**Kick-off: three-jaw pneumatic centric gripper**

Customers who load small turned parts into machine tools by robot want a compact gripper that centres round workpieces. All three jaws must open and close together. We expect to sell 1,500 a year.

**Duty**
- Stroke 6 mm per jaw.
- Grip 200 N per jaw at 6 bar, opening or closing, so that parts can also be held from inside.
- Fingers up to 64 mm long, with 200 N at the tip.
- Workpieces up to 2.5 kg, held by friction.
- Opening or closing within 0.1 s.
- Filtered air at 2 to 8 bar from the cell's own valve, which keeps the pressure on in an emergency stop.
- Cutting-oil mist, with the body at up to 80 °C.

**Room**
- Height at most 50 mm without fingers.
- Everything inside a 90 mm circle with the jaws open.
- Mass at most 450 g.

**Must fit**
- Robot adapter: three screws on a 56 mm circle, M5 from the gripper's side or M6 from the robot's side, and two 4 mm dowels 56 mm apart.
- Air through M5 hose fittings, or without hoses through the adapter.
- Existing fingers, 9.5 mm wide at the foot: two M4 screws 13 mm apart, with a 5 mm cross key and a 4 mm locating pin midway between them.
- Our spring-loaded workpiece pusher: three 7 mm guides on a 35.5 mm circle, 15 mm deep.
- Customers add their own M5 proximity switches (flush, 0.8 mm range). They want one signal for "open" and one for "closed or gripped", both adjustable.

**Money and shop**
Factory cost should stay under €200. We are a precision machining shop. Special tooling for the whole product may cost €5,000 at most, and one fitter assembles every unit with hand tools and an arbor press.

# The design

**What the fingers ask of the jaws**

The hardest load is 200 N at the tip of a 64 mm finger. The tip stands about 73 mm above the middle of the jaw's foot, so each guide must carry 200 × 73 = 14.6 Nm. The workpiece is the easier case: 2.5 kg weighs 25 N, and three jaws at 200 N hold 60 N at a friction coefficient of 0.1.

The cell keeps the air on in an emergency stop, so I leave out a grip-keeping spring and the deeper cover it would need.

**One piston, three hooks**

Three radial cylinders would each need more than 200 / 0.6 = 333 mm², a bore of 21 mm, and then a linkage to keep the jaws centred. Levers from one central piston do keep them together. But they need three pivots and room for them in the housing, and their noses bear on a line.

I choose a central wedge with three arms. Each arm ends in a slanted T-shaped hook that runs in a matching slot in its jaw. Rising, the wedge pushes the jaws out; falling, it pulls them in. The contact is flat and works both ways.

The hooks lean 41.5° from the axis. The piston travels 7.15 mm, which gives 7.15 × tan 41.5° = 6.33 mm at the jaw. Play takes 0.33 mm of that on reversing. A 30° hook would multiply the force more, but it needs nearly 11 mm of travel. The extra 3.7 mm counts twice, in the cylinder and above the wedge, and the gripper would be about 52 mm high.

**A 45 mm bore inside a 56 mm bolt circle**

The M6 threads on the 56 mm circle begin 25 mm from the axis. The cover seal's gland around a 45 mm bore reaches 24.4 mm at its rounded mouth. Around a 50 mm bore it would reach 26.9 mm and break into the threads.

The weaker direction is closing, where the rod takes area: (1,590 − 154) mm² × 0.6 = 862 N. Through the wedge that becomes 862 / tan 41.5° / 3 = 325 N a jaw without friction. I estimate that about 210 N remains on 20 mm fingers. A 40 mm bore would start from only 249 N.

**Guides cut straight into the housing**

The housing is at once cylinder, jaw guide and mounting block, 64 mm across and 38.5 mm high. Steel would weigh 2.8 times as much as aluminium, and the housing alone would use up the mass limit. So it is 7075, hard anodised.

Steel guide rails and a rod bush would add pieces, fits and labour. The €200 aim decides against them: hardened, ground steel runs directly on the anodised surface with grease.

Each T-slot has a foot 17.5 × 8.5 mm and a neck 10 mm wide, under shoulders 6 mm thick. With the jaw open, about 19 mm of its foot still bears under the shoulders. Taking two thirds of that as the lever, the finger's moment puts 14.6 Nm / 12.7 mm = 1,150 N on them, about 37 MPa at the peak.

**Hooks that pass through the necks**

Wedge and jaws are case-hardened 16MnCr5. The wedge must go in from above, so its arms are 9.93 mm wide, just under the neck. Their flanks run in wells below the guides and then in the necks. The head is 10.7 mm high and the gap between those two is 8.5 mm, so the housing always takes the side load of a single jaw.

Each hook is 3 mm thick on a 4 mm web. Fully open, about 4 mm of its height is still engaged, some 13 mm² on each lip. If one jaw stalls alone at 8 bar, the hook pulls with 1,149 / sin 41.5° = 1,730 N. That bends the jaw's 3 mm lips to about 190 MPa before the notch effect of their 0.6 mm root radii.

**A piston folded round its rod guide**

The rod needs length to run true. Its bore is 7.35 mm long, in a boss that hangs 5 mm below the cylinder roof. The piston is dished and takes in 4 mm of the boss at the top of its stroke, which saves that much height. The boss is also the open stop; the cover's spigot is the closed stop.

An M6 screw joins piston and rod. Tightened to 10 Nm it clamps with roughly 10 / (0.2 × 0.006) = 8,300 N, against a pull of 1,149 N at 8 bar.

**Air in from the side or from below**

Port A opens the jaws and port B closes them. Each M5 port also reaches a plugged M3 feed in the mounting face, for adapters without hoses. The air enters the cylinder through 2 mm holes. One stroke takes 1,590 × 7.15 = 11.4 cm³, which in 0.1 s means about 36 m/s through such a hole. All eight seals are FKM, because NBR ages faster in hot oil.

**Signals from under the jaws**

Two switches stand upright in the housing, 28 mm from the axis, and look up at small steel cams in the jaws' undersides. A 9 mm cam signals "closed or gripped" up to 5 mm of stroke; a 6 mm cam could be set no further than 3.5 mm and would miss workpieces gripped further out. A cam with a window signals "open" from 5 mm. Each slides in a dovetail, is set by an M2 screw and clamped from the side. The third jaw's dovetail stays empty, so that all three jaws are one part.

**Cut from bar**

A die-casting tool with three undercut slots would cost far more than €5,000, and bore and guides would still need machining. So housing, cover and piston are cut from 7075 bar, and wedge, jaws and cams from steel bar. The top plate is laser-cut from 2 mm sheet and the label is blanked with a steel-rule die. Screws, pins and seals are bought.

**Assembly and service**

The fitter presses the pins into the jaws and clamps in the cams, then folds the rod seal into its groove. He pushes the jaws partly in, lowers the wedge through the necks and pushes each jaw up to its hook. Ramps on the lips draw the jaws in as the wedge is pressed home. Piston, centre screw, cover with eight screws, plugs and feed seals follow, then the top plate and label.

Removing the top plate gives access to the hooks for greasing. The piston seal is reached from below. For the rod seal the wedge must come out too.

**Check against the brief**

- Stroke: 6.0 mm at nominal sizes, with no reserve, so it isn't yet shown as met. Tolerances and the anodising on the stops can take it below 6 mm. Their sum has to be worked out, and the boss shortened to make up for it.
- Grip: about 210 N a jaw on 20 mm fingers, to be tested. On 64 mm fingers guide friction leaves an estimated 150 to 165 N, so 200 N is missed there. I ask the buyer whether such fingers may run at 8 bar, where an estimated 150 × 8 / 6 = 200 N remains. With no reserve, that is to be tested; a steeper wedge would cost height.
- 200 N at the fingertip: the guides see 37 MPa at the peak, where 7075-T6 yields at about 500 MPa; wear is to be tested.
- 2.5 kg workpiece: met at rest at 6 bar on 20 mm fingers (630 N × 0.1 = 63 N against 25 N). Long fingers hold 450 N × 0.1 = 45 N, short of the double margin usual for a friction grip. At 2 bar it is missed, as less than a third of the grip remains. The manual therefore requires a pressure switch in the line that grips, and caps the robot's acceleration at 1 m/s² with 2.5 kg. Twice 2.5 × (9.8 + 1) is 54 N, so the switch bars that lift below 6 bar, or below 6 × 54 / 45 = 7.2 bar on long fingers. Fast moves are to be tested.
- 0.1 s stroke: to be tested with the check valve named below, which throttles the air.
- 8 bar: the cover screws carry about 180 N each. The hook and lip roots need a pulsating test with one jaw stalled.
- Height: met, 45 mm of 50. Mass: met, 400 g of 450.
- Circle with jaws open: met by the gripper itself, 87 mm of 90 with the switching cam set fully out. Hose fittings have 13 mm of room beyond their port faces; longer ones miss the limit.
- Adapter, air, finger and pusher interfaces: met. The adapter finds M5 and M6 on the 56 mm circle and two 4 mm dowel holes 56 mm apart; air has M5 ports and M3 feeds. Fingers find M4 threads 13 mm apart, a 5 mm groove and a 4 mm pin, and the pusher three 7 mm pockets, 15 mm deep, on a 35.5 mm circle. The jaw pads lie 1.7 mm below the housing's top, where the 9.5 mm foot of a finger fits the 10 mm neck.
- Switch signals: "open" can be set from 3 to 5.5 mm of stroke. As the flag covers only about three quarters of the switch's face when the jaw is open, it is to be tested. "Closed or gripped" can be set from 0.5 to 6 mm of stroke; near full stroke it is to be tested whether the signal still goes off with the jaws open.
- Oil mist at 80 °C: to be tested. The guides have no wipers, so grease will wash out and must be renewed.
- Special tooling and factory cost: not costed. Cutters, the label's die and the machining hours at 1,500 a year must be priced before release. Bar stock, one common jaw and guides without liners serve both.
- One fitter with hand tools and a press: met by the order of assembly.

Two other weak spots remain. The jaws lose 0.33 mm on reversing, mostly because no plain grinding wheel reaches into their slots. And if a hose fails, the workpiece is dropped. A double piloted check valve in the robot adapter, with no hose between it and the gripper's mounting face, must trap the air in the gripping chamber; it needs a vent for service. It would hardly fit the 13 mm beyond the port faces. Its flow, its room in the adapter and, with the buyer, who makes that adapter have still to be worked out; the M3 feeds are then opened and the M5 ports plugged. The model below lacks this valve and can't be released without it.

design.py (build123d, millimetres) builds the pieces and their assembly, and ends with product, the parts list, where each made piece names the folder of its shop programs. Its other words: bodies: what moves as one, the first standing still; joins: how the copies of a body hold; joints: a tree, each at 0 in the pose drawn; stops: copies that meet at the end of a range; loops: pins that close a linkage; cables: drawn only; order: each copy with the way it comes from, and how far; show: about six seconds of the product at work; along: threaded on before the wire is fixed; part_of: the larger machine; yearly: how many are made in a year; spec: the ratings, loads, sizes and flows of such a product; aside: pushed off its place meanwhile; drives: what moves each axis; tools: tool points with their payload.

FILE: design.py
"""Three-jaw pneumatic centric gripper, size 64: a piston drives three base jaws through a hooked wedge."""
from collections import namedtuple
from math import asin, cos, degrees, radians, sin, sqrt, tan

from build123d import *


# A tapped hole: major diameter, pitch, tap drill, depth of the thread, depth drilled at full diameter.
Tapped = namedtuple("Tapped", "d pitch core thread drilled")
DRILL_POINT = 140
MOUTH = 0.2  # chamfer at the mouth of a hole
EDGE = 0.3  # chamfer on small edges, and lead-in

# Body. Heights on the housing count from its underside, angles from +x.
BODY_D = 64
BODY_R = BODY_D / 2
HOUSING_H = 38.5
RIM_EDGE = 0.5
JAW_ANGLES = (90, 210, 330)
LAND = 60  # from a jaw to the middle of the land beside it
LAND_ANGLES = tuple((a + LAND) % 360 for a in JAW_ANGLES)
FACET_R = 22.5  # where a facet meets the top
FACET_LEAN = 30
BLEND_W, BLEND_DEPTH = 0.3, 0.45  # chamfer round a bore that breaks through a facet

# Drive
STROKE = 6  # of each jaw
WEDGE_ANGLE = 41.5  # from the axis
HOOK_PLAY = 0.2  # taken up before the jaws grip
BORE_D, ROD_BORE_D = 45, 14
SEAL_LEAD_L, SEAL_LEAD_W = 0.6, 0.35  # lead-in on rod and spigot
BORE_LEAD_L, BORE_LEAD_W = 0.8, 0.45  # its mouth is wider than the free piston seal

# Guides
NECK_W, FOOT_W, FOOT_H, SLOT_DEPTH = 10, 17.5, 8.5, 14.5
FLOOR_Z = HOUSING_H - SLOT_DEPTH
GUIDE_PLAY = 0.07  # 0.045 once the housing is anodised
RELIEF_H, RELIEF_DEPTH = 3.6, 1  # groove that clears the cam's clamp screw
FLOOR_SPAN = degrees(asin(FOOT_W / BODY_D))  # half the angle of a floor's outer edge
WELL_DEPTH, WELL_R, WELL_CORNER = 4, 21, 3.5  # the wedge sinks below the guides
WELL_Z = FLOOR_Z - WELL_DEPTH

# Bottom cover
COVER_T = 4.5
COVER_EDGE = 0.4
SPIGOT_D, SPIGOT_H = BORE_D - 0.12, 4  # 0.07 of play once both are anodised
DISH_D, DISH_DEPTH, AIR_NOTCH_W = 40, 1, 4  # let the air under the piston
HOLLOW_D, HOLLOW_DEPTH = 26, 4  # in the dish, for the piston's hub
CENTRING_D, CENTRING_DEPTH = 40, 1.5
COVER_SEAL = (44.17, 1.78)  # AS568-031, bore and cord
COVER_GLAND_D, COVER_GLAND_H = 47.8, 2.1
GLAND_LEAD_L, GLAND_LEAD_ANGLE, GLAND_LEAD_R = 0.9, 20, 0.2  # ISO 3601-2 lead-in with rounded edges; it ends below the sealing line
GLAND_MOUTH_D = COVER_GLAND_D + 2 * GLAND_LEAD_L * tan(radians(GLAND_LEAD_ANGLE))  # takes in the ring as it sits on the spigot

# Piston, dished round the boss that carries the rod. Its origin is level with the underside of its rim.
PISTON_D, PISTON_T = BORE_D - 0.3, 5.5  # only its seal touches the bore
HUB_D, HUB_H, ROD_SEAT_DEPTH = 24, 4.7, 1.5
BOSS_D, BOSS_FILLET = 21, 1
CUP_D, ROOF_GAP = BOSS_D + 1, 1
PISTON_SEAL = (39.34, 2.62)  # AS568-129
PISTON_GROOVE_D, PISTON_GROOVE_W = 40.6, 3.15
CENTRE_HOLE_D, CENTRE_SINK = 6.6, 0.2
CENTRE_SEAL, CENTRE_SEAT_D, CENTRE_SEAT_DEPTH = (7, 1), 9, 0.75  # shuts the way between the chambers along the screw
LOST_MOTION = round(HOOK_PLAY / cos(radians(WEDGE_ANGLE)) + GUIDE_PLAY * tan(radians(WEDGE_ANGLE)), 2)  # at a jaw, on reversing
TRAVEL = round((STROKE + LOST_MOTION) / tan(radians(WEDGE_ANGLE)), 2)  # of the piston
BOSS_Z = SPIGOT_H + ROD_SEAT_DEPTH + TRAVEL
ROOF_Z = SPIGOT_H + PISTON_T + TRAVEL + ROOF_GAP
ROD_SEAL = (14, 1.78)  # AS568-015
ROD_GROOVE_D, ROD_GROOVE_W = 17, 2.15
ROD_SEAL_Z = (BOSS_Z + WELL_Z) / 2

# Wedge. Its origin is the end of the rod.
ROD_D, ROD_L = ROD_BORE_D - 0.06, 16.3  # 0.035 of play in the anodised bore
ROD_SEAT_D = ROD_D + 0.04  # in the piston
UNDERCUT_D, UNDERCUT_W, UNDERCUT_R = 13.5, 1, 0.5  # rounded run-out for the grinding wheel
HEAD_D, HEAD_H, ARM_FILLET = 36, 10.7, 3.5
# The arms' ground flanks run in the wells and then in the necks; the head is higher than the gap between the two,
# so the housing takes a single jaw's side load at the head all through the stroke
HOOK_W = NECK_W - GUIDE_PLAY
ARM_LEAD_R, ARM_LEAD_ANGLE = 7, 60  # lead-in under the flanks, from this radius outward
HOOK_T, WEB_W, HOOK_GAP = 3, 4, 3.5
# The root radii are milled in fine steps, as the T-slot cutters are square
ROOT_R, SLOT_FLOOR_R = 0.6, 0.8  # at the roots of hooks and lips, and beside the slot's floor
HOOK_R = 16.7  # where the slanted slot of a closed jaw leaves its underside
ROD_TAP = Tapped(6, 1, 5, 13.5, 15.5)
WEDGE_Z = SPIGOT_H

# Base jaw. Its origin is the underside of its inner end, and x points outward.
JAW_R = 3.5  # inner end, closed
JAW_Z = FLOOR_Z + GUIDE_PLAY / 2
JAW_L = BODY_R - JAW_R
JAW_W, JAW_FOOT_H = FOOT_W - GUIDE_PLAY, FOOT_H - GUIDE_PLAY
JAW_NECK_W, JAW_H, PAD_H, STEP_L = 9.8, 14.35, 12.8, 7.8
STEP_X = 1  # where the step begins
JAW_EDGE = 0.4
JAW_MITRE_W = 3  # clears the neighbouring jaws
JAW_MITRE_L = JAW_MITRE_W / tan(radians(LAND))
RUNOUT_H, RUNOUT_DEPTH = 0.8, 0.3  # run-out for the grinding wheel at the root of the neck
KEY_X, KEY_W, KEY_DEPTH = 18.3, 5, 2.3  # cross groove that locates a finger
FINGER_PITCH = 13
FINGER_TAP = Tapped(4, 0.7, 3.3, 6, 7.3)  # M4 for the finger's screws, depth
PIN_D, PIN_DOME, PIN_PROUD = 4.01, 0.6, 1.6  # DIN 6325, 4 m6
PIN_L, PIN_TAPER_L = 6, 1
PIN_SEAT_D, PIN_SEAT_DEPTH = 3.99, PIN_L - PIN_PROUD  # 4 P6, ground; the pin is pressed down to a shoulder
SLOT_W, SLOT_T, THROAT_W, LIP_T = NECK_W + 2 * ROOT_R, HOOK_T + HOOK_PLAY, WEB_W + 2 * ROOT_R, 3  # slanted T-slot
RAMP_X, RAMP_L, RAMP_ANGLE, RAMP_R = 0.4, 2, 25, 1.5  # lead-in on the lips; draws in a jaw that stands up to 1 mm too far out
DOVETAIL_W, DOVETAIL_H, DOVETAIL_ANGLE = 14, 4, 60
DOVETAIL_L, DOVETAIL_CORNER = 15.5, 5  # the jaw's own underside never comes over the switch
DOVETAIL_RUN = DOVETAIL_H / tan(radians(DOVETAIL_ANGLE))
CAM_SCREW_Z, CAM_CLAMP_X = 2.4, JAW_L - 2.6

# Cams. Each has its origin at the underside of its outer end, and is set flush with the end of its jaw.
CAM_W, CAM_BASE_W, CAM_H = 12.2, 9.4, 3.8
# The switching cam signals "closed or gripped": on up to 5 mm of stroke, which can be set from 0.5 to 6.
CAM_L = 9
# The window cam signals "open": its flag comes over the switch at 5 mm of stroke, which can be set from 3 to 5.5.
WINDOW_CAM_L, FLAG_L, NOSE_W, NOSE_ANGLE = 12.5, 3.5, 6, 30  # its nose clears the dovetail's corners
NOSE_L = (CAM_W - NOSE_W) / 2 / tan(radians(NOSE_ANGLE))
WINDOW_L, WINDOW_W, WINDOW_CORNER = 7.5, 7, 2
WINDOW_X = FLAG_L + WINDOW_L / 2 - WINDOW_CAM_L
# The clamp screw pushes the cam against the far flank, which wedges it up against the dovetail's roof.
CAM_LIFT = DOVETAIL_H - CAM_H
CAM_SHIFT = (DOVETAIL_W - CAM_BASE_W) / 2 - CAM_H / tan(radians(DOVETAIL_ANGLE))
CAM_TAP = Tapped(2, 0.4, 1.6, 6, 6)
CAM_CLEAR_D = 2.2  # leads the adjusting screw to the switching cam's thread
FLAG_TAP = CAM_TAP._replace(thread=FLAG_L, drilled=FLAG_L)
CAM_CLAMP_TAP = Tapped(3, 0.5, 2.5, 3.5, 3.5)
# The long adjusting screw is stainless and passes 1.7 mm from the switch, at twice its range.
ADJUSTER_L, SHORT_ADJUSTER_L, ADJUSTER_SUNK = 14, 6, 0.13
ADJUSTER_TIP_X = JAW_L - ADJUSTER_SUNK - ADJUSTER_L  # each tip bears on the end of its dovetail
SET_SCREW_L = 3

# Top plate
PLATE_D, PLATE_FLAT_R, PLATE_CORNER, PLATE_T = 26, 11, 3, 2
PLATE_SCREW_R, PLATE_HOLE_D = 9.5, 2.7
PLATE_EDGE, PLATE_SINK = 0.2, 0.15
PLATE_TAP = Tapped(2.5, 0.45, 2.05, SLOT_DEPTH - FOOT_H, SLOT_DEPTH - FOOT_H)

# Every screw is set in medium threadlocker. Countersunk screws: thread, length, head, key.
Sunk = namedtuple("Sunk", "d length head key")
PLATE_SCREW = Sunk(2.5, 6, 5, 1.5)  # DIN 7991
COVER_SCREW = Sunk(3, 10, 6.72, 2)  # ISO 10642
CENTRE_SCREW = Sunk(6, 16, 13.44, 4)  # ISO 10642, 10.9, tightened to 10 Nm

# Mounting face: M5 from above or M6 from below on PCD 56, and two dowels 4 H7.
BOLT_R, SCALLOP_W, SEAT_Z, SEAT_EDGE = 28, 10, 20.6, 0.35
SEAT_SPAN = degrees(asin(SCALLOP_W / BODY_D))  # half the angle of a seat's outer edge
BOLT_TAP = Tapped(6, 1, 5.1, 10, SEAT_Z)
BOLT_CLEAR_D = 6.4
DOWEL_ANGLES, DOWEL_D, DOWEL_DEPTH, DOWEL_CLEAR_D = (120, 300), 4, 6, 4.5
DOWEL_DRILL, DOWEL_DRILLED = 3.8, 7

# Air: port A opens the jaws, port B closes them.
PORT_SIDE, PORT_SPREAD, PORT_Z = 30, 15, 5
PORT_A, PORT_B = PORT_ANGLES = (PORT_SIDE - PORT_SPREAD, PORT_SIDE + PORT_SPREAD)
PORT_FACE_D, PORT_FACE_R = 9, 31.6  # ISO 16030 sealing face for M5 fittings
PORT_TAP = Tapped(5, 0.8, 4.2, 6.2, 7.4)  # M5 pneumatic port with 5 mm of full thread
RISER_D, JET_D = 2.5, 2
JET_Z = {PORT_A: 4, PORT_B: 16.6}  # where the air enters the bore
RISER_H = {PORT_A: PORT_Z, PORT_B: JET_Z[PORT_B] + 1.6}
PLUG_TAP = Tapped(3, 0.5, 2.5, 5.5, 7)  # closes the cross hole of port B
PLUG_SUNK = 0.2  # the plugs are set in thread sealant
FEED_R = 27.3  # risers, and hose-free feeds in the mounting face
FEED_SEAL, FEED_SEAT_D, FEED_SEAT_DEPTH = (4, 1.5), 7, 1.15
FEED_TAP = Tapped(3, 0.5, 2.5, COVER_T - FEED_SEAT_DEPTH, COVER_T - FEED_SEAT_DEPTH)
LINK_SEAL, LINK_SEAT_D, LINK_SEAT_DEPTH = (3, 1), 5, 0.75  # between cover and housing

# Cover screws
COVER_SCREW_R, COVER_HOLE_D, COVER_SINK = 27.5, 3.4, 0.1
COVER_SCREW_ANGLES = sorted((PORT_SIDE + s * a) % 360 for a in (33, 76, 104, 157) for s in (1, -1))
COVER_TAP = Tapped(3, 0.5, 2.5, 7, 8.5)

# Pockets for the guides of an optional pusher, each with a locking thread from the facet.
POCKET_R, POCKET_D, POCKET_EDGE = 17.75, 7, 0.45
POCKET_DEPTH = 15
LOCK_D, LOCK_Z, LOCK_FLOOR_R = 6, 33, 16.5
LOCK_OFFSET = POCKET_R * sin(radians(LAND))
LOCK_TAP = Tapped(3, 0.5, 2.5, 5, 5)

# Seats for two optional M5 proximity switches (flush, 0.8 mm range), which look up at the cams from 0.5 mm below them.
OPEN_SIDE, CLOSED_SIDE = SWITCH_ANGLES = JAW_ANGLES[:2]
NOTCH_W, NOTCH_H = 6, 10
SWITCH_R, SWITCH_D = 28, 5.1
CLAMP_Z, CLAMP_BORE_D = 16.5, 5.5
CLAMP_FLOOR = 9  # from the switch's axis
CLAMP_TAP = Tapped(3, 0.5, 2.5, 7.5, 7.5)
CLIP_OFFSET, CLIP_R, CLIP_MOUTH = 8, 31.5, 0.7  # thread for a cable clip, parallel to the jaw; it starts outside the wall
CLIP_TAP = Tapped(3, 0.5, 2.5, 5.5, 7)

# Seat for a bracket under the third jaw: a flat, a round groove and a thread.
BRACKET_ANGLE = JAW_ANGLES[2]
FLAT_R, FLAT_Z = 30.5, 0.8
GROOVE_D, GROOVE_R, GROOVE_Z = 6, 31.5, 15.4
GROOVE_LIP_Z = GROOVE_Z - sqrt((GROOVE_D / 2) ** 2 - (GROOVE_R - FLAT_R) ** 2)
BRACKET_TAP_Z = 4.6
BRACKET_TAP = Tapped(3, 0.5, 2.5, 4.5, 6)

LABEL_ANGLE, LABEL_Z, LABEL_FLOOR_R = 240, 13.8, 31.1
RECESS_W, RECESS_L = 10.2, 26
LABEL_W, LABEL_L, LABEL_T = 9.6, 25.4, 0.25

# Lubricants, put on at assembly and at each service. Greased, hooks and guides slide with a friction of about 0.1.
SLIDE_GREASE = "white solid-lubricant paste, NLGI 2"  # 1 g on hooks, slots, guides, necks and wells
SEAL_GREASE = "lithium-soap pneumatic grease, NLGI 2"  # 0.5 g on cylinder bore, rod and all seals

BELOW = (Align.CENTER, Align.CENTER, Align.MAX)
ABOVE = (Align.CENTER, Align.CENTER, Align.MIN)
OUTWARD = (Align.MIN, Align.CENTER, Align.MIN)
CUT = Mode.SUBTRACT


def from_above(angle, r, z):
    """A place at that angle and radius, facing up."""
    return Rot(0, 0, angle) * Pos(r, 0, z)


def from_below(angle, r, z=0):
    """A place at that angle and radius, facing down."""
    return from_above(angle, r, z) * Rot(180, 0, 0)


def from_side(angle, r, z, offset=0):
    """A place facing outward at that angle; its x runs round the body and its y is up."""
    return Rot(0, 0, angle) * Plane((r, offset, z), x_dir=(0, 1, 0), z_dir=(1, 0, 0)).location


def facet_plane(angle):
    """The facet of the land at that angle; x runs down its slope."""
    return Plane(from_above(angle, FACET_R, HOUSING_H) * Rot(0, 90 - FACET_LEAN, 0))


def hook_plane(x, z):
    """A plane at the wedge's angle; x runs down its slope and z faces the jaw."""
    return Plane(Pos(x, 0, z) * Rot(0, 90 - WEDGE_ANGLE, 0))


def across(face):
    """The section through a hook or its slot; y faces the jaw."""
    return Plane(face.origin, x_dir=face.y_dir, z_dir=face.x_dir)


JAW_SLOT_FACE = hook_plane(HOOK_R - JAW_R, 0)
RAMP_END = Pos(RAMP_X, JAW_FOOT_H) * Rot(0, 0, -RAMP_ANGLE) * Pos(RAMP_L, RAMP_R)  # centre of its run-out, in the jaw's side view
HOOK_FACE = hook_plane(HOOK_R, JAW_Z - WEDGE_Z).offset(-HOOK_PLAY / 2)


def bore(d, depth, point=False):
    """A hole at each current location, with a flat floor or the drill's point."""
    Cylinder(d / 2, depth, align=BELOW, mode=CUT)
    if point:
        with Locations((0, 0, -depth)):
            Cone(0, d / 2, d / 2 / tan(radians(DRILL_POINT / 2)), align=BELOW, mode=CUT)


def countersink(d):
    """A 90 degree cone of that diameter at each current location."""
    Cone(0, d / 2, d / 2, align=BELOW, mode=CUT)


def tapped_hole(tap, mouth=MOUTH):
    """A tapped hole at each current location."""
    if tap.drilled > tap.thread:
        bore(tap.core, tap.drilled, point=True)
    bore(tap.d, tap.thread)
    if mouth:
        countersink(tap.d + 2 * mouth)


def blend_section(facet, place, d, depth):
    """Plane and half axes of the chamfer round a slanting bore, at a depth below the facet."""
    axis, normal = Plane(place).z_dir, facet.z_dir
    centre = place.position + axis * (((facet.origin - place.position).dot(normal) - depth) / axis.dot(normal))
    r = d / 2 + BLEND_W * (1 - depth / BLEND_DEPTH)
    return Plane(centre, x_dir=axis - normal * axis.dot(normal), z_dir=normal), r / axis.dot(normal), r


def facet_blend(facet, place, d):
    """The chamfer round a bore that breaks through a facet, as a solid to take away."""
    with BuildPart(mode=Mode.PRIVATE) as blend:
        for depth in (1.2 * BLEND_DEPTH, -0.2 * BLEND_DEPTH):
            plane, long, short = blend_section(facet, place, d, depth)
            with BuildSketch(plane):
                Ellipse(long, short)
        loft(ruled=True)
    return blend.part


def wall_chamfer(angle, span, z, size):
    """The chamfer where a level floor runs out through the round wall, as a solid to take away."""
    with BuildPart(mode=Mode.PRIVATE) as edge:
        with BuildSketch(Plane.XZ.rotated((0, 0, angle - span))):
            Polygon((BODY_R - size, z), (BODY_R + 1, z - size - 1), (BODY_R + 1, z), align=None)
        revolve(axis=Axis.Z, revolution_arc=2 * span)
    return edge.part


def make_housing():
    with BuildPart() as housing:
        # Round body with three facets
        Cylinder(BODY_R, HOUSING_H, align=ABOVE, rotation=(0, 0, JAW_ANGLES[0]))
        for angle in LAND_ANGLES:
            split(bisect_by=facet_plane(angle), keep=Keep.BOTTOM)
        chamfer([e for e in housing.edges() if e.bounding_box().min.Z > SEAT_Z], RIM_EDGE)
        chamfer(housing.edges().group_by(Axis.Z)[0], EDGE)

        # Cylinder with the cover's gland, and the boss with rod bore and rod seal groove
        r, rod = BORE_D / 2, ROD_BORE_D / 2
        lead_in = [(GLAND_MOUTH_D / 2, 0), (COVER_GLAND_D / 2, GLAND_LEAD_L)]
        with BuildSketch(Plane.XZ) as cylinder:
            Polygon((0, -1), (BODY_R, -1), (BODY_R, 0), *lead_in, (COVER_GLAND_D / 2, COVER_GLAND_H), (r + BORE_LEAD_W, COVER_GLAND_H),
                    (r, COVER_GLAND_H + BORE_LEAD_L), (r, ROOF_Z), (BOSS_D / 2, ROOF_Z), (BOSS_D / 2, BOSS_Z), (rod + MOUTH, BOSS_Z),
                    (rod, BOSS_Z + MOUTH), (rod, HOUSING_H - EDGE), (rod + EDGE, HOUSING_H), (0, HOUSING_H), align=None)
            fillet([cylinder.vertices().sort_by_distance((*p, 0))[0] for p in lead_in], GLAND_LEAD_R)
            fillet(cylinder.vertices().sort_by_distance((BOSS_D / 2, ROOF_Z, 0))[0], BOSS_FILLET)
            with Locations((0, ROD_SEAL_Z)):
                Rectangle(ROD_GROOVE_D / 2, ROD_GROOVE_W, align=(Align.MIN, Align.CENTER))
        revolve(axis=Axis.Z, mode=CUT)

        # T-slot guides, and the well for the wedge's arms
        with BuildSketch(*[Plane(from_side(a, 0, FLOOR_Z)) for a in JAW_ANGLES]):
            Rectangle(FOOT_W, FOOT_H, align=(Align.CENTER, Align.MIN))
            Rectangle(NECK_W, SLOT_DEPTH, align=(Align.CENTER, Align.MIN))
            with Locations((0, SLOT_DEPTH)):
                Trapezoid(NECK_W + 4 * JAW_EDGE, 2 * JAW_EDGE, 45, rotation=180)
            with Locations((FOOT_W / 2, CAM_SCREW_Z)):
                Rectangle(2 * RELIEF_DEPTH, RELIEF_H)
        extrude(amount=BODY_R + 1, mode=CUT)
        with BuildSketch(Plane.XY.offset(FLOOR_Z)):
            with PolarLocations(WELL_R / 2, 3, JAW_ANGLES[0]):
                RectangleRounded(WELL_R, NECK_W, WELL_CORNER)
        extrude(amount=-WELL_DEPTH, mode=CUT)
        for angle in JAW_ANGLES:
            add(wall_chamfer(angle, FLOOR_SPAN, FLOOR_Z, RIM_EDGE), mode=CUT)

        # Scallops and mounting holes
        with BuildSketch(Plane.XY.offset(SEAT_Z)):
            with PolarLocations(BOLT_R + SCALLOP_W / 2, 3, LAND_ANGLES[0]):
                SlotCenterToCenter(SCALLOP_W, SCALLOP_W)
        extrude(amount=HOUSING_H, mode=CUT)
        for angle in LAND_ANGLES:
            add(facet_blend(facet_plane(angle), from_above(angle, BOLT_R, SEAT_Z), SCALLOP_W), mode=CUT)
            add(wall_chamfer(angle, SEAT_SPAN, SEAT_Z, SEAT_EDGE), mode=CUT)
        with Locations(*[from_below(a, BOLT_R) for a in LAND_ANGLES]):
            tapped_hole(BOLT_TAP)
        with Locations(*[from_above(a, BOLT_R, SEAT_Z) for a in LAND_ANGLES]):
            countersink(BOLT_TAP.core + 2 * MOUTH)
        with Locations(*[from_below(a, BOLT_R) for a in DOWEL_ANGLES]):
            bore(DOWEL_DRILL, DOWEL_DRILLED, point=True)
            bore(DOWEL_D, DOWEL_DEPTH)
            countersink(DOWEL_D + 2 * EDGE)

        # Threads for top plate and cover
        with Locations(*[from_above(a, PLATE_SCREW_R, HOUSING_H) for a in LAND_ANGLES]):
            tapped_hole(PLATE_TAP)
        with Locations(*[from_below(a, COVER_SCREW_R) for a in COVER_SCREW_ANGLES]):
            tapped_hole(COVER_TAP)

        # Pusher pockets and their locking threads
        with Locations(*[from_above(a, POCKET_R, HOUSING_H) for a in LAND_ANGLES]):
            bore(POCKET_D, POCKET_DEPTH)
            countersink(POCKET_D + 2 * POCKET_EDGE)
        for angle in JAW_ANGLES:
            floor = from_side(angle, LOCK_FLOOR_R, LOCK_Z, LOCK_OFFSET)
            with Locations(floor):
                Cylinder(LOCK_D / 2, BODY_R, align=ABOVE, mode=CUT)
                tapped_hole(LOCK_TAP)
            add(facet_blend(facet_plane(angle + LAND), floor, LOCK_D), mode=CUT)

        # Switch seats: cable notch, bore, clamping thread and clip thread
        with BuildSketch():
            with Locations(*[from_above(a, SWITCH_R + NOTCH_W / 2, 0) for a in SWITCH_ANGLES]):
                SlotCenterToCenter(NOTCH_W, NOTCH_W)
        extrude(amount=NOTCH_H, mode=CUT)
        with Locations(*[from_below(a, SWITCH_R, NOTCH_H) for a in SWITCH_ANGLES]):
            bore(SWITCH_D, FLOOR_Z - NOTCH_H)
        with Locations(*[from_side(a - 90, CLAMP_FLOOR, CLAMP_Z, SWITCH_R) for a in SWITCH_ANGLES]):
            Cylinder(CLAMP_BORE_D / 2, BODY_R, align=ABOVE, mode=CUT)
            tapped_hole(CLAMP_TAP)
        with Locations(*[from_side(a, CLIP_R, CLAMP_Z, CLIP_OFFSET) for a in SWITCH_ANGLES]):
            tapped_hole(CLIP_TAP, CLIP_MOUTH)

        # Bracket seat
        with Locations(from_above(BRACKET_ANGLE, FLAT_R, FLAT_Z)):
            Box(GROOVE_D, BODY_R, GROOVE_Z - FLAT_Z, align=OUTWARD, mode=CUT)
        with Locations(from_above(BRACKET_ANGLE, GROOVE_R, GROOVE_Z)):
            Cylinder(GROOVE_D / 2, BODY_D, rotation=(90, 0, 0), mode=CUT)
        with BuildSketch(Plane.XZ.rotated((0, 0, BRACKET_ANGLE))), Locations((FLAT_R, GROOVE_LIP_Z + EDGE)):
            RegularPolygon(2 * EDGE, 4)
        extrude(amount=BODY_R, both=True, mode=CUT)
        with Locations(from_side(BRACKET_ANGLE, FLAT_R, BRACKET_TAP_Z)):
            tapped_hole(BRACKET_TAP)

        # Label recess
        with BuildSketch(Plane(from_side(LABEL_ANGLE, LABEL_FLOOR_R, LABEL_Z))):
            SlotOverall(RECESS_L, RECESS_W, rotation=90)
        extrude(amount=BODY_R, mode=CUT)

        # Air ports, risers and jets
        for angle in PORT_ANGLES:
            with Locations(from_side(angle, PORT_FACE_R, PORT_Z)):
                Cylinder(PORT_FACE_D / 2, 1, align=ABOVE, mode=CUT)
                tapped_hole(PORT_TAP)
            with Locations(from_side(angle, BODY_R, JET_Z[angle])):
                bore(JET_D, BODY_R - r + 1)
            with Locations(from_below(angle, FEED_R)):
                bore(RISER_D, RISER_H[angle], point=True)
                bore(LINK_SEAT_D, LINK_SEAT_DEPTH)
        with Locations(from_side(PORT_B, BODY_R, JET_Z[PORT_B])):
            tapped_hole(PLUG_TAP)
    return housing.part


def make_bottom_cover():
    top, r = COVER_T + SPIGOT_H, SPIGOT_D / 2
    dish = top - DISH_DEPTH
    with BuildPart() as cover:
        with BuildSketch(Plane.XZ):
            Polygon((0, CENTRING_DEPTH), (CENTRING_D / 2, CENTRING_DEPTH), (CENTRING_D / 2, EDGE), (CENTRING_D / 2 + EDGE, 0),
                    (BODY_R - COVER_EDGE, 0), (BODY_R, COVER_EDGE), (BODY_R, COVER_T - COVER_EDGE), (BODY_R - COVER_EDGE, COVER_T),
                    (r, COVER_T), (r, top - SEAL_LEAD_L), (r - SEAL_LEAD_W, top), (DISH_D / 2, top),
                    (DISH_D / 2, dish), (HOLLOW_D / 2 + HOLLOW_DEPTH, dish), (HOLLOW_D / 2, dish - HOLLOW_DEPTH), (0, dish - HOLLOW_DEPTH), align=None)
        revolve(axis=Axis.Z)
        with Locations(from_above(PORT_A, 0, dish)):
            Box(BODY_R, AIR_NOTCH_W, DISH_DEPTH, align=OUTWARD, mode=CUT)

        # Cable notches
        with BuildSketch():
            with PolarLocations(SWITCH_R + NOTCH_W / 2, 3, JAW_ANGLES[0]):
                SlotCenterToCenter(NOTCH_W, NOTCH_W)
        extrude(amount=COVER_T, mode=CUT)

        # Holes for screws, bolts, dowels and air feeds
        with Locations(*[from_below(a, COVER_SCREW_R) for a in COVER_SCREW_ANGLES]):
            bore(COVER_HOLE_D, COVER_T)
            countersink(COVER_SCREW.head + 2 * COVER_SINK)
        with Locations(*[from_below(a, BOLT_R) for a in LAND_ANGLES]):
            bore(BOLT_CLEAR_D, COVER_T)
        with Locations(*[from_below(a, BOLT_R) for a in DOWEL_ANGLES]):
            bore(DOWEL_CLEAR_D, COVER_T)
        with Locations(*[from_below(a, FEED_R, FEED_SEAT_DEPTH) for a in PORT_ANGLES]):
            Cylinder(FEED_SEAT_D / 2, FEED_SEAT_DEPTH, align=ABOVE, mode=CUT)
            tapped_hole(FEED_TAP)
    return cover.part


def make_piston():
    r, cup, seat = PISTON_D / 2, CUP_D / 2, ROD_SEAT_D / 2
    with BuildPart() as piston:
        with BuildSketch(Plane.XZ):
            Polygon((0, -HUB_H), (HUB_D / 2, -HUB_H), (HUB_D / 2 + HUB_H, 0), (r - EDGE, 0), (r, EDGE), (r, PISTON_T - EDGE), (r - EDGE, PISTON_T),
                    (cup + EDGE, PISTON_T), (cup, PISTON_T - EDGE), (cup, ROD_SEAT_DEPTH), (seat + EDGE, ROD_SEAT_DEPTH),
                    (seat, ROD_SEAT_DEPTH - EDGE), (seat, 0), (0, 0), align=None)
            with Locations((PISTON_GROOVE_D / 2, PISTON_T / 2)):
                Rectangle(r, PISTON_GROOVE_W, align=(Align.MIN, Align.CENTER), mode=CUT)
        revolve(axis=Axis.Z)
        with Locations(from_below(0, 0, -HUB_H)):
            bore(CENTRE_HOLE_D, HUB_H)
            countersink(CENTRE_SCREW.head + 2 * CENTRE_SINK)
        bore(CENTRE_SEAT_D, CENTRE_SEAT_DEPTH)
    return piston.part


def make_wedge():
    r, waist = ROD_D / 2, ROD_L - UNDERCUT_R
    with BuildPart() as wedge:
        # Rod and round head
        with BuildSketch(Plane.XZ):
            with BuildLine():
                rod = Polyline((0, 0), (r - SEAL_LEAD_W, 0), (r, SEAL_LEAD_L), (r, ROD_L - UNDERCUT_W), (UNDERCUT_D / 2, waist))
                root = TangentArc(rod @ 1, (UNDERCUT_D / 2 + UNDERCUT_R, ROD_L), tangent=(0, 1))
                Polyline(root @ 1, (HEAD_D / 2, ROD_L), (HEAD_D / 2, ROD_L + HEAD_H), (0, ROD_L + HEAD_H), (0, 0))
            make_face()
        revolve(axis=Axis.Z)
        with Locations(from_below(0, 0)):
            tapped_hole(ROD_TAP)

        # Three arms, with a lead-in above and below their flanks
        with BuildSketch(Plane.XY.offset(waist)) as gaps:
            Circle(HEAD_D)
            with PolarLocations(HEAD_D / 2, 3):
                Rectangle(HEAD_D, HOOK_W, mode=CUT)
            fillet(gaps.vertices().sort_by_distance((0, 0, 0))[:3], ARM_FILLET)
        extrude(amount=HEAD_H + UNDERCUT_R, mode=CUT)
        chamfer(wedge.edges().group_by(Axis.Z)[-1], EDGE)
        for z, inset in ((ROD_L, EDGE), (ROD_L + 2 * EDGE * tan(radians(ARM_LEAD_ANGLE)), -EDGE)):
            with BuildSketch(Plane.XY.offset(z)), Locations((ARM_LEAD_R + HEAD_D / 4, HOOK_W / 2 + ARM_FILLET)):
                SlotCenterToCenter(HEAD_D / 2, 2 * (ARM_FILLET + inset))
        lead_in = loft(ruled=True, mode=Mode.PRIVATE)
        with PolarLocations(0, 3), Locations((0, 0), (0, -HOOK_W - 2 * ARM_FILLET)):
            add(lead_in, mode=CUT)

        # Each arm ends in a slanted T: the pushing face with its chamfers, and a groove on each side for the jaw's lips
        with BuildSketch(*[Plane(turn * across(HOOK_FACE).location) for turn in PolarLocations(0, 3)]):
            Polygon((0, 0), (HOOK_W / 2 - EDGE, 0), (HOOK_W / 2 + EDGE, -2 * EDGE), (HOOK_W / 2 + EDGE, HEAD_H), (0, HEAD_H), align=None)
            with Locations(((WEB_W + HOOK_W) / 2, -HOOK_T - HOOK_GAP / 2)):
                RectangleRounded(HOOK_W, HOOK_GAP, ROOT_R)
            mirror(about=Plane.YZ)
        extrude(amount=HEAD_D / 2, both=True, mode=CUT)
    return wedge.part


def make_jaw():
    half, neck = JAW_W / 2, JAW_NECK_W / 2
    with BuildPart() as jaw:
        # Foot
        with BuildSketch(Plane.YZ) as foot:
            Rectangle(JAW_W, JAW_FOOT_H, align=(Align.CENTER, Align.MIN))
            chamfer(foot.vertices(), JAW_EDGE)
        extrude(amount=JAW_L)
        with BuildSketch():
            Polygon((0, 0), (JAW_L, 0), (JAW_L, half - JAW_EDGE), (JAW_L - JAW_EDGE, half), (JAW_MITRE_L, half), (0, half - JAW_MITRE_W), align=None)
            mirror(about=Plane.XZ)
        extrude(amount=JAW_FOOT_H, mode=Mode.INTERSECT)

        # Neck: inner step, two finger pads and the cross groove between them
        with BuildSketch(Plane.XZ) as side:
            with Locations((STEP_X, 0)):
                Rectangle(JAW_L - STEP_X, PAD_H, align=(Align.MIN, Align.MIN))
                Rectangle(STEP_L - STEP_X, JAW_H, align=(Align.MIN, Align.MIN))
            with Locations((KEY_X, PAD_H)):
                Rectangle(KEY_W, 2 * KEY_DEPTH, mode=CUT)
            chamfer([side.vertices().sort_by_distance(p)[0] for p in ((STEP_L, JAW_H, 0), (KEY_X - KEY_W / 2, PAD_H, 0))], EDGE)
        extrude(amount=neck, both=True)
        chamfer(jaw.faces().filter_by(Plane.XY).sort_by_distance((JAW_L, 0, PAD_H))[0].edges(), JAW_EDGE)
        with Locations((0, neck, JAW_FOOT_H), (0, -neck, JAW_FOOT_H)):
            Box(JAW_L, 2 * RUNOUT_DEPTH, RUNOUT_H, align=OUTWARD, mode=CUT)

        # Slanted T-slot for the hook, and the ramp on its lips
        with BuildSketch(across(JAW_SLOT_FACE)) as slot:
            Rectangle(SLOT_W, SLOT_T, align=(Align.CENTER, Align.MAX))
            fillet(slot.vertices().group_by(Axis.Y)[-1], SLOT_FLOOR_R)
            fillet(slot.vertices().group_by(Axis.Y)[0], ROOT_R)
            Rectangle(THROAT_W, JAW_H, align=(Align.CENTER, Align.MAX))
            with Locations((0, -SLOT_T - LIP_T)):
                Rectangle(2 * JAW_W, JAW_H, align=(Align.CENTER, Align.MAX))
        extrude(amount=JAW_L, both=True, mode=CUT)
        with BuildSketch(Plane.XZ.offset((SLOT_W - ROOT_R) / 2)), Locations(RAMP_END * Pos(-RAMP_L, 0)):
            SlotCenterToCenter(2 * RAMP_L, 2 * RAMP_R)
        extrude(amount=-JAW_W, mode=CUT)

        # Dovetail for the cam, and its clamping thread
        for z, inset in ((0, DOVETAIL_RUN), (DOVETAIL_H, 0)):
            with BuildSketch(Plane.XY.offset(z)), Locations((JAW_L, 0)):
                RectangleRounded(2 * (DOVETAIL_L - inset), DOVETAIL_W - 2 * inset, DOVETAIL_CORNER - inset)
        loft(ruled=True, mode=CUT)
        with Locations(from_side(90, half, CAM_SCREW_Z, -CAM_CLAMP_X)):
            tapped_hole(CAM_CLAMP_TAP)

        # Finger threads and the pin's seat
        with Locations((KEY_X, 0, PAD_H)):
            with GridLocations(FINGER_PITCH, 0, 2, 1):
                tapped_hole(FINGER_TAP)
            with Locations((0, 0, -KEY_DEPTH)):
                bore(FINGER_TAP.core, PAD_H - KEY_DEPTH - DOVETAIL_H)  # for a punch to drive the pin out
                bore(PIN_SEAT_D, PIN_SEAT_DEPTH)
                countersink(PIN_SEAT_D + 2 * MOUTH)
    return jaw.part


def cam_section():
    flank_h = (CAM_W - CAM_BASE_W) / 2 * tan(radians(DOVETAIL_ANGLE))
    with BuildSketch(Plane.YZ, mode=Mode.PRIVATE) as section:
        Polygon((0, 0), (CAM_BASE_W / 2, 0), (CAM_W / 2, flank_h), (CAM_W / 2, CAM_H), (0, CAM_H), align=None)
        mirror(about=Plane.YZ)
    return section.sketch


def make_cam():
    with BuildPart() as cam:
        extrude(cam_section(), CAM_L, dir=(-1, 0, 0))
        with BuildSketch() as plan:
            Rectangle(CAM_L, CAM_W, align=(Align.MAX, Align.CENTER))
            chamfer(plan.vertices().group_by(Axis.X)[0], JAW_EDGE)
        extrude(amount=CAM_H, mode=Mode.INTERSECT)
        # The thread is at the inner end, where it still holds the adjusting screw with the cam set fully out
        with Locations(from_side(180, CAM_L, CAM_SCREW_Z - CAM_LIFT)):
            tapped_hole(CAM_TAP)
        with Locations(from_side(0, 0, CAM_SCREW_Z - CAM_LIFT)):
            bore(CAM_CLEAR_D, CAM_L - CAM_TAP.thread)
    return cam.part


def make_window_cam():
    with BuildPart() as cam:
        extrude(cam_section(), WINDOW_CAM_L, dir=(-1, 0, 0))
        with BuildSketch():
            Polygon((0, 0), (0, CAM_W / 2), (NOSE_L - WINDOW_CAM_L, CAM_W / 2), (-WINDOW_CAM_L, NOSE_W / 2), (-WINDOW_CAM_L, 0), align=None)
            mirror(about=Plane.XZ)
            with Locations((WINDOW_X, 0)):
                RectangleRounded(WINDOW_L, WINDOW_W, WINDOW_CORNER, mode=CUT)
        extrude(amount=CAM_H, mode=Mode.INTERSECT)

        # The adjusting screw sits in the flag; its core hole runs on through the outer end, for the key
        with Locations(from_side(180, WINDOW_CAM_L, CAM_SCREW_Z - CAM_LIFT)):
            bore(FLAG_TAP.core, WINDOW_CAM_L)
            tapped_hole(FLAG_TAP)
    return cam.part


def make_top_plate():
    with BuildPart() as plate:
        with BuildSketch() as outline:
            Circle(PLATE_D / 2)
            RegularPolygon(PLATE_FLAT_R, 3, major_radius=False, rotation=LAND_ANGLES[0], mode=Mode.INTERSECT)
            fillet(outline.edges().filter_by(GeomType.LINE).vertices(), PLATE_CORNER)
        extrude(amount=PLATE_T)
        chamfer(plate.edges().group_by(Axis.Z)[-1], PLATE_EDGE)
        with Locations(*[from_above(a, PLATE_SCREW_R, PLATE_T) for a in LAND_ANGLES]):
            CounterSinkHole(PLATE_HOLE_D / 2, PLATE_SCREW.head / 2 + PLATE_SINK, counter_sink_angle=90)
    return plate.part


def make_label():
    with BuildPart() as label:
        with BuildSketch():
            SlotOverall(LABEL_L, LABEL_W, rotation=90)
        extrude(amount=LABEL_T)
    return label.part


def make_pin():
    r = PIN_D / 2
    with BuildPart() as pin:
        with BuildSketch(Plane.XZ):
            with BuildLine():
                Polyline((0, 0), (0, -PIN_L), (r - EDGE, -PIN_L), (r, PIN_TAPER_L - PIN_L), (r, -PIN_DOME))
                TangentArc((0, 0), (r, -PIN_DOME), tangent=(1, 0))
            make_face()
        revolve(axis=Axis.Z)
    return pin.part


def make_sunk_screw(size):
    cone_h = (size.head - size.d) / 2
    with BuildPart() as screw:
        Cylinder(size.d / 2, size.length, align=BELOW)
        chamfer(screw.edges().group_by(Axis.Z)[0], size.d / 10)
        Cone(size.d / 2, size.head / 2, cone_h, align=BELOW)
        with BuildSketch():
            RegularPolygon(size.key / 2, 6, major_radius=False)
        extrude(amount=-0.44 * size.d, mode=CUT)
    return screw.part


def make_set_screw(d, length, key):
    with BuildPart() as screw:
        Cylinder(d / 2, length, align=BELOW)
        chamfer(screw.edges().group_by(Axis.Z)[0], 0.12 * d)
        with BuildSketch():
            RegularPolygon(key / 2, 6, major_radius=False)
        extrude(amount=-1.2, mode=CUT)
    return screw.part


def make_o_ring(inside, cord, squeezed_to=None):
    with BuildPart() as ring:
        with BuildSketch(Plane.XZ), Locations(((inside + cord) / 2, 0)):
            Circle(cord / 2)
            if squeezed_to:
                Rectangle(2 * cord, squeezed_to, mode=Mode.INTERSECT)
        revolve(axis=Axis.Z)
    return ring.part


def make_x_ring(gland_d, cord):
    """Four sealing lobes, centred on the middle diameter of the gland."""
    lobe = 0.2 * cord
    with BuildPart() as ring:
        with BuildSketch(Plane.XZ), Locations((gland_d / 2, 0)):
            Rectangle(cord - lobe, cord - lobe)
            with GridLocations(cord - 2 * lobe, cord - 2 * lobe, 2, 2):
                Circle(lobe)
        revolve(axis=Axis.Z)
    return ring.part

# Places in the product, jaws closed
ON_HOUSING = Pos(0, 0, COVER_T)
ON_PISTON = ON_HOUSING * Pos(0, 0, SPIGOT_H)
ON_PLATE = ON_HOUSING * Pos(0, 0, HOUSING_H)
ON_JAWS = [ON_HOUSING * from_above(a, JAW_R, JAW_Z) for a in JAW_ANGLES]
ON_OPEN_JAW, ON_CLOSED_JAW = ON_CAM_JAWS = ON_JAWS[:len(SWITCH_ANGLES)]  # the third jaw has no switch seat under it, and its dovetail stays empty
IN_DOVETAIL = Pos(JAW_L, -CAM_SHIFT, CAM_LIFT)

if __name__ == "__main__":
    jaw, pin = make_jaw(), make_pin()
    set_screw = make_set_screw(CAM_CLAMP_TAP.d, SET_SCREW_L, 1.5)
    adjuster, short_adjuster = (make_set_screw(CAM_TAP.d, length, 0.9) for length in (ADJUSTER_L, SHORT_ADJUSTER_L))
    plate_screw, cover_screw = make_sunk_screw(PLATE_SCREW), make_sunk_screw(COVER_SCREW)
    link_seal, feed_seal = make_o_ring(*LINK_SEAL), make_o_ring(*FEED_SEAL, FEED_SEAT_DEPTH)
    assembly = Compound(children=[
        ON_HOUSING * make_housing(),  # Housing-1
        Location() * make_bottom_cover(),  # Bottom cover-1
        ON_PLATE * make_top_plate(),  # Top plate-1
        ON_HOUSING * from_side(LABEL_ANGLE, LABEL_FLOOR_R, LABEL_Z) * make_label(),  # Label-1
        ON_PISTON * make_piston(),  # Piston-1
        ON_HOUSING * from_above(JAW_ANGLES[0], 0, WEDGE_Z) * make_wedge(),  # Wedge-1
        ON_PISTON * from_below(0, 0, CENTRE_SINK - HUB_H) * make_sunk_screw(CENTRE_SCREW),  # Centre screw-1
        *[on * jaw for on in ON_JAWS],  # Base jaw
        ON_CLOSED_JAW * IN_DOVETAIL * make_cam(),  # Switching cam-1
        ON_OPEN_JAW * IN_DOVETAIL * make_window_cam(),  # Window cam-1
        *[on * Pos(KEY_X, 0, PAD_H - KEY_DEPTH + PIN_PROUD) * pin for on in ON_JAWS],  # Locating pin
        *[on * from_side(90, CAM_W / 2 - CAM_SHIFT + SET_SCREW_L, CAM_SCREW_Z, -CAM_CLAMP_X) * set_screw for on in ON_CAM_JAWS],  # Clamp screw
        ON_CLOSED_JAW * from_side(0, ADJUSTER_TIP_X + ADJUSTER_L, CAM_SCREW_Z, -CAM_SHIFT) * adjuster,  # Adjusting screw-1
        ON_OPEN_JAW * from_side(0, ADJUSTER_TIP_X + SHORT_ADJUSTER_L, CAM_SCREW_Z, -CAM_SHIFT) * short_adjuster,  # Short adjusting screw-1
        *[ON_PLATE * from_above(a, PLATE_SCREW_R, PLATE_T - PLATE_SINK) * plate_screw for a in LAND_ANGLES],  # Plate screw
        *[from_below(a, COVER_SCREW_R, COVER_SINK) * cover_screw for a in COVER_SCREW_ANGLES],  # Cover screw
        *[from_below(a, FEED_R, FEED_SEAT_DEPTH + PLUG_SUNK) * set_screw for a in PORT_ANGLES],  # Air plug
        ON_HOUSING * from_side(PORT_B, BODY_R - PLUG_SUNK, JET_Z[PORT_B]) * set_screw,  # Air plug-3
        ON_PISTON * Pos(0, 0, PISTON_T / 2) * make_x_ring((PISTON_GROOVE_D + BORE_D) / 2, PISTON_SEAL[1]),  # Piston seal-1
        ON_HOUSING * Pos(0, 0, WEDGE_Z - CENTRE_SEAT_DEPTH / 2) * make_o_ring(*CENTRE_SEAL),  # Centre seal-1
        ON_HOUSING * Pos(0, 0, ROD_SEAL_Z) * make_x_ring((ROD_GROOVE_D + ROD_D) / 2, ROD_SEAL[1]),  # Rod seal-1
        ON_HOUSING * Pos(0, 0, COVER_GLAND_H / 2) * make_o_ring((SPIGOT_D + COVER_GLAND_D) / 2 - COVER_SEAL[1], COVER_SEAL[1]),  # Cover seal-1
        *[ON_HOUSING * from_above(a, FEED_R, LINK_SEAT_DEPTH / 2) * link_seal for a in PORT_ANGLES],  # Passage seal
        *[from_above(a, FEED_R, FEED_SEAT_DEPTH / 2) * feed_seal for a in PORT_ANGLES],  # Feed seal
    ])


def radial(angle, r=1, z=0):
    return [r * cos(radians(angle)), r * sin(radians(angle)), z]


def copies(name, count):
    return [f"{name}-{n + 1}" for n in range(count)]


JAWS = list(enumerate(JAW_ANGLES, 1))
UP, DOWN = [0, 0, 1], [0, 0, -1]
CAM_COPIES = {1: ["Window cam-1", "Short adjusting screw-1", "Clamp screw-1"], 2: ["Switching cam-1", "Adjusting screw-1", "Clamp screw-2"], 3: []}
CAM_STEPS = {
    1: [{"group": "window cam", "steps": [{"put": ["Window cam-1"]}, {"put": ["Short adjusting screw-1"], "from": radial(OPEN_SIDE, -1), "travel": 10}]},
        {"put": ["@window cam"], "from": radial(OPEN_SIDE), "travel": 20},
        {"put": ["Clamp screw-1"], "from": radial(OPEN_SIDE + 90), "travel": 20}],
    2: [{"put": ["Switching cam-1"], "from": radial(CLOSED_SIDE), "travel": 20},
        {"put": ["Adjusting screw-1"], "from": radial(CLOSED_SIDE), "travel": 20},
        {"put": ["Clamp screw-2"], "from": radial(CLOSED_SIDE + 90), "travel": 20}],
    3: [],
}
JAW_COPIES = {n: [f"Base jaw-{n}", f"Locating pin-{n}", *CAM_COPIES[n]] for n, _ in JAWS}
GUIDE_Z = COVER_T + FLOOR_Z + FOOT_H / 2
PAD_Z = COVER_T + JAW_Z + PAD_H
HALFWAY = 15  # the jaws stand this far out while the wedge is lowered
FINGER_L = 64  # the longest finger allowed
ALLOY, CASE_STEEL, OLIVE = "aluminium 7075-T6", "case-hardening steel 16MnCr5", "#a39a74 anodised aluminium"
FKM = {"material": "rubber FKM", "finish": "black rubber"}

product = {
    "name": "Three-jaw pneumatic centric gripper, size 64",
    "yearly": 1500,
    "pieces": {
        "Housing": {"folder": "housing", "material": ALLOY, "finish": OLIVE},
        "Bottom cover": {"folder": "bottom_cover", "material": ALLOY, "finish": OLIVE},
        "Piston": {"folder": "piston", "material": ALLOY, "finish": "anodised aluminium"},
        "Wedge": {"folder": "wedge", "material": CASE_STEEL, "finish": "steel"},
        "Base jaw": {"folder": "base_jaw", "material": CASE_STEEL, "finish": "blackened steel"},
        "Switching cam": {"folder": "switching_cam", "material": "free-cutting steel 11SMnPb30", "finish": "blackened steel"},
        "Window cam": {"folder": "window_cam", "material": "free-cutting steel 11SMnPb30", "finish": "blackened steel"},
        "Top plate": {"folder": "top_plate", "material": "steel DC01", "finish": "blackened steel"},
        "Label": {"folder": "label", "material": "PET", "finish": "#1c62a8 plastic"},
        "Locating pin": {"bought": "dowel pin DIN 6325 4 m6 x 6, hardened steel", "material": "steel", "finish": "steel", "grams": 0.6},
        "Centre screw": {"bought": "ISO10642 M6x16", "finish": "blackened steel"},
        "Cover screw": {"bought": "ISO10642 M3x10", "finish": "stainless steel"},
        "Plate screw": {"bought": "countersunk socket screw DIN 7991 M2.5x6, A2", "material": "stainless steel", "finish": "stainless steel", "grams": 0.3,
                        "threads": [{"male": True, "d": PLATE_TAP.d, "pitch": PLATE_TAP.pitch,
                                     "from": [0, 0, (PLATE_SCREW.d - PLATE_SCREW.head) / 2], "to": [0, 0, -PLATE_SCREW.length]}]},
        "Clamp screw": {"bought": "ISO4026 M3x3", "finish": "blackened steel"},
        "Adjusting screw": {"bought": "ISO4026 M2x14", "finish": "stainless steel"},
        "Short adjusting screw": {"bought": "ISO4026 M2x6", "finish": "stainless steel"},
        "Air plug": {"bought": "ISO4026 M3x3", "finish": "stainless steel"},
        "Piston seal": {"bought": "X-ring 39.34 x 2.62, FKM 70", **FKM, "grams": 1.4},
        "Rod seal": {"bought": "X-ring 14 x 1.78, FKM 70", **FKM, "grams": 0.25},
        "Cover seal": {"bought": "O-ring 44.17 x 1.78, FKM 70", **FKM, "grams": 0.7},
        "Centre seal": {"bought": "O-ring 7 x 1, FKM 70", **FKM, "grams": 0.04},
        "Passage seal": {"bought": "O-ring 3 x 1, FKM 70", **FKM, "grams": 0.02},
        "Feed seal": {"bought": "O-ring 4 x 1.5, FKM 70", **FKM, "grams": 0.06},  # stands 0.35 proud until the adapter squeezes it flush
    },
    "bodies": {
        "housing": ["Housing-1"],
        "piston": ["Piston-1", "Wedge-1", "Centre screw-1", "Piston seal-1", "Centre seal-1"],
        **{f"jaw {n}": JAW_COPIES[n] for n, _ in JAWS},
    },
    "joins": [["Label-1", "Housing-1", "glue"], *[[f"Locating pin-{n}", f"Base jaw-{n}", "press"] for n, _ in JAWS]],
    "joints": [
        {"name": "piston", "type": "slide", "on": "housing", "moves": "piston", "at": [0, 0, COVER_T + ROD_SEAL_Z], "axis": UP, "range": [0, TRAVEL]},
        *[{"name": f"jaw {n}", "type": "slide", "on": "housing", "moves": f"jaw {n}", "at": radial(a, JAW_R + KEY_X, GUIDE_Z),
           "axis": radial(a), "range": [0, STROKE + LOST_MOTION]} for n, a in JAWS],
    ],
    "loops": [{"between": [f"jaw {n}", "piston"], "type": "slot", "at": radial(a, HOOK_R - FOOT_H / 2 * tan(radians(WEDGE_ANGLE)) - HOOK_T / 2, GUIDE_Z),
               "axis": radial(a + 90), "along": radial(a, -sin(radians(WEDGE_ANGLE)), cos(radians(WEDGE_ANGLE)))} for n, a in JAWS],
    "stops": [{"joint": "piston", "at": 0, "between": ["Piston-1", "Bottom cover-1"]},
              {"joint": "piston", "at": TRAVEL, "between": ["Piston-1", "Housing-1"]}],
    # The piston's ring face pulls the wedge down with 862 N at 6 bar and 1149 N at 8 bar; a stroke takes about 0.03 s.
    # Its full face pushes it up with 954 N at 6 bar; the drive is rated by the weaker way
    "drives": [{"joint": "piston", "by": ["Housing-1", "Piston-1"], "rated": 862, "peak": 1149, "speed": 240, "brake": False}],
    "tools": [{"on": "Base jaw-1", "at": radial(JAW_ANGLES[0], JAW_R + KEY_X, PAD_Z), "payload_kg": 2.5}],
    # Supply: air at 2 to 8 bar from an outside 5/2 valve, 22 cm3 a cycle, to ports A (open) and B (close) or to the plugged base feeds.
    # The gripper has no electrics; hoses and the optional 24 V switches belong to the robot.
    "cables": [],
    "order": [
        {"put": ["Housing-1"]},
        {"put": ["Rod seal-1"], "from": DOWN, "travel": 30, "grease": SEAL_GREASE},  # it is folded to pass the bore
        *[step for n, a in JAWS for step in (
            {"group": f"jaw {n}", "steps": [
                {"put": [f"Base jaw-{n}"]},
                {"put": [f"Locating pin-{n}"], "from": UP, "travel": 15},
                *CAM_STEPS[n]]},
            {"put": [f"@jaw {n}"], "from": radial(a), "travel": 40, "grease": SLIDE_GREASE})],
        # Clocked by the necks, the wedge comes to rest on the rod seal with its hooks 0.6 mm above the lips. One jaw after the other
        # is pushed in until it meets its hook. Pressed home, the hooks run down the ramps and draw the jaws in; here one move
        {"put": ["Wedge-1"], "from": UP, "travel": 40, "grease": SLIDE_GREASE,
         "aside": {copy: radial(a, HALFWAY) for n, a in JAWS for copy in JAW_COPIES[n]}},
        # The piston seal is stretched over the rim
        {"group": "piston", "steps": [{"put": ["Piston-1"]}, {"put": ["Piston seal-1", "Centre seal-1"], "from": UP, "travel": 15}]},
        {"put": ["@piston"], "from": DOWN, "travel": 25, "grease": SEAL_GREASE},
        {"put": ["Centre screw-1"], "from": DOWN, "travel": 30},
        {"put": ["Cover seal-1", *copies("Passage seal", 2)], "from": DOWN, "travel": 15, "grease": SEAL_GREASE},
        {"put": ["Bottom cover-1"], "from": DOWN, "travel": 20},
        {"put": copies("Cover screw", 8), "from": DOWN, "travel": 20},
        {"put": copies("Air plug", 2), "from": DOWN, "travel": 15},
        {"put": ["Air plug-3"], "from": radial(PORT_B), "travel": 15},
        {"put": copies("Feed seal", 2), "from": DOWN, "travel": 10},
        {"put": ["Top plate-1"], "from": UP, "travel": 15},
        {"put": copies("Plate screw", 3), "from": UP, "travel": 15},
        {"put": ["Label-1"], "from": radial(LABEL_ANGLE), "travel": 10},
    ],
    "show": [{"move": {"piston": TRAVEL}, "seconds": 1.2}, {"move": {"piston": TRAVEL / 3}, "seconds": 1}, {"move": {"piston": TRAVEL}, "seconds": 1},
             {"move": {"piston": 0}, "seconds": 1}, {"move": {"piston": TRAVEL}, "seconds": 0.8}, {"move": {"piston": 0}, "seconds": 1}],
    "part_of": "industrial robot",
    "spec": {
        "size": [BODY_D, BODY_D, COVER_T + HOUSING_H + PLATE_T], "grams": 400,
        "mates": [["Housing-1", "PCD 56"], ["Housing-1", "M5"], ["Housing-1", "M6"], ["Base jaw-1", "M4"]],
        "work": [{"drive": "piston", "by": "fluid", "out": f"jaw {n}", "travel": STROKE, "newtons": 200, "rated": 862} for n, _ in JAWS],
        "loads": [{"in": "Housing-1", "bar": 8},
                  *[{"on": f"Base jaw-{n}", "newtons": 200, "way": radial(a), "at": radial(a, JAW_R + KEY_X, PAD_Z + FINGER_L)} for n, a in JAWS]],
        # Each passage ends in its chamber, and the air leaves the way it came
        "flows": [{"of": "air", "bar": 6, "in": radial(PORT_A, PORT_FACE_R - 1, COVER_T + PORT_Z), "out": radial(PORT_A, 18, COVER_T + SPIGOT_H - 0.5), "bore": 1},
                  {"of": "air", "bar": 6, "in": radial(PORT_B, PORT_FACE_R - 1, COVER_T + PORT_Z), "out": radial(PORT_B, 15, COVER_T + ROOF_Z - 3), "bore": 1}],
    },
}
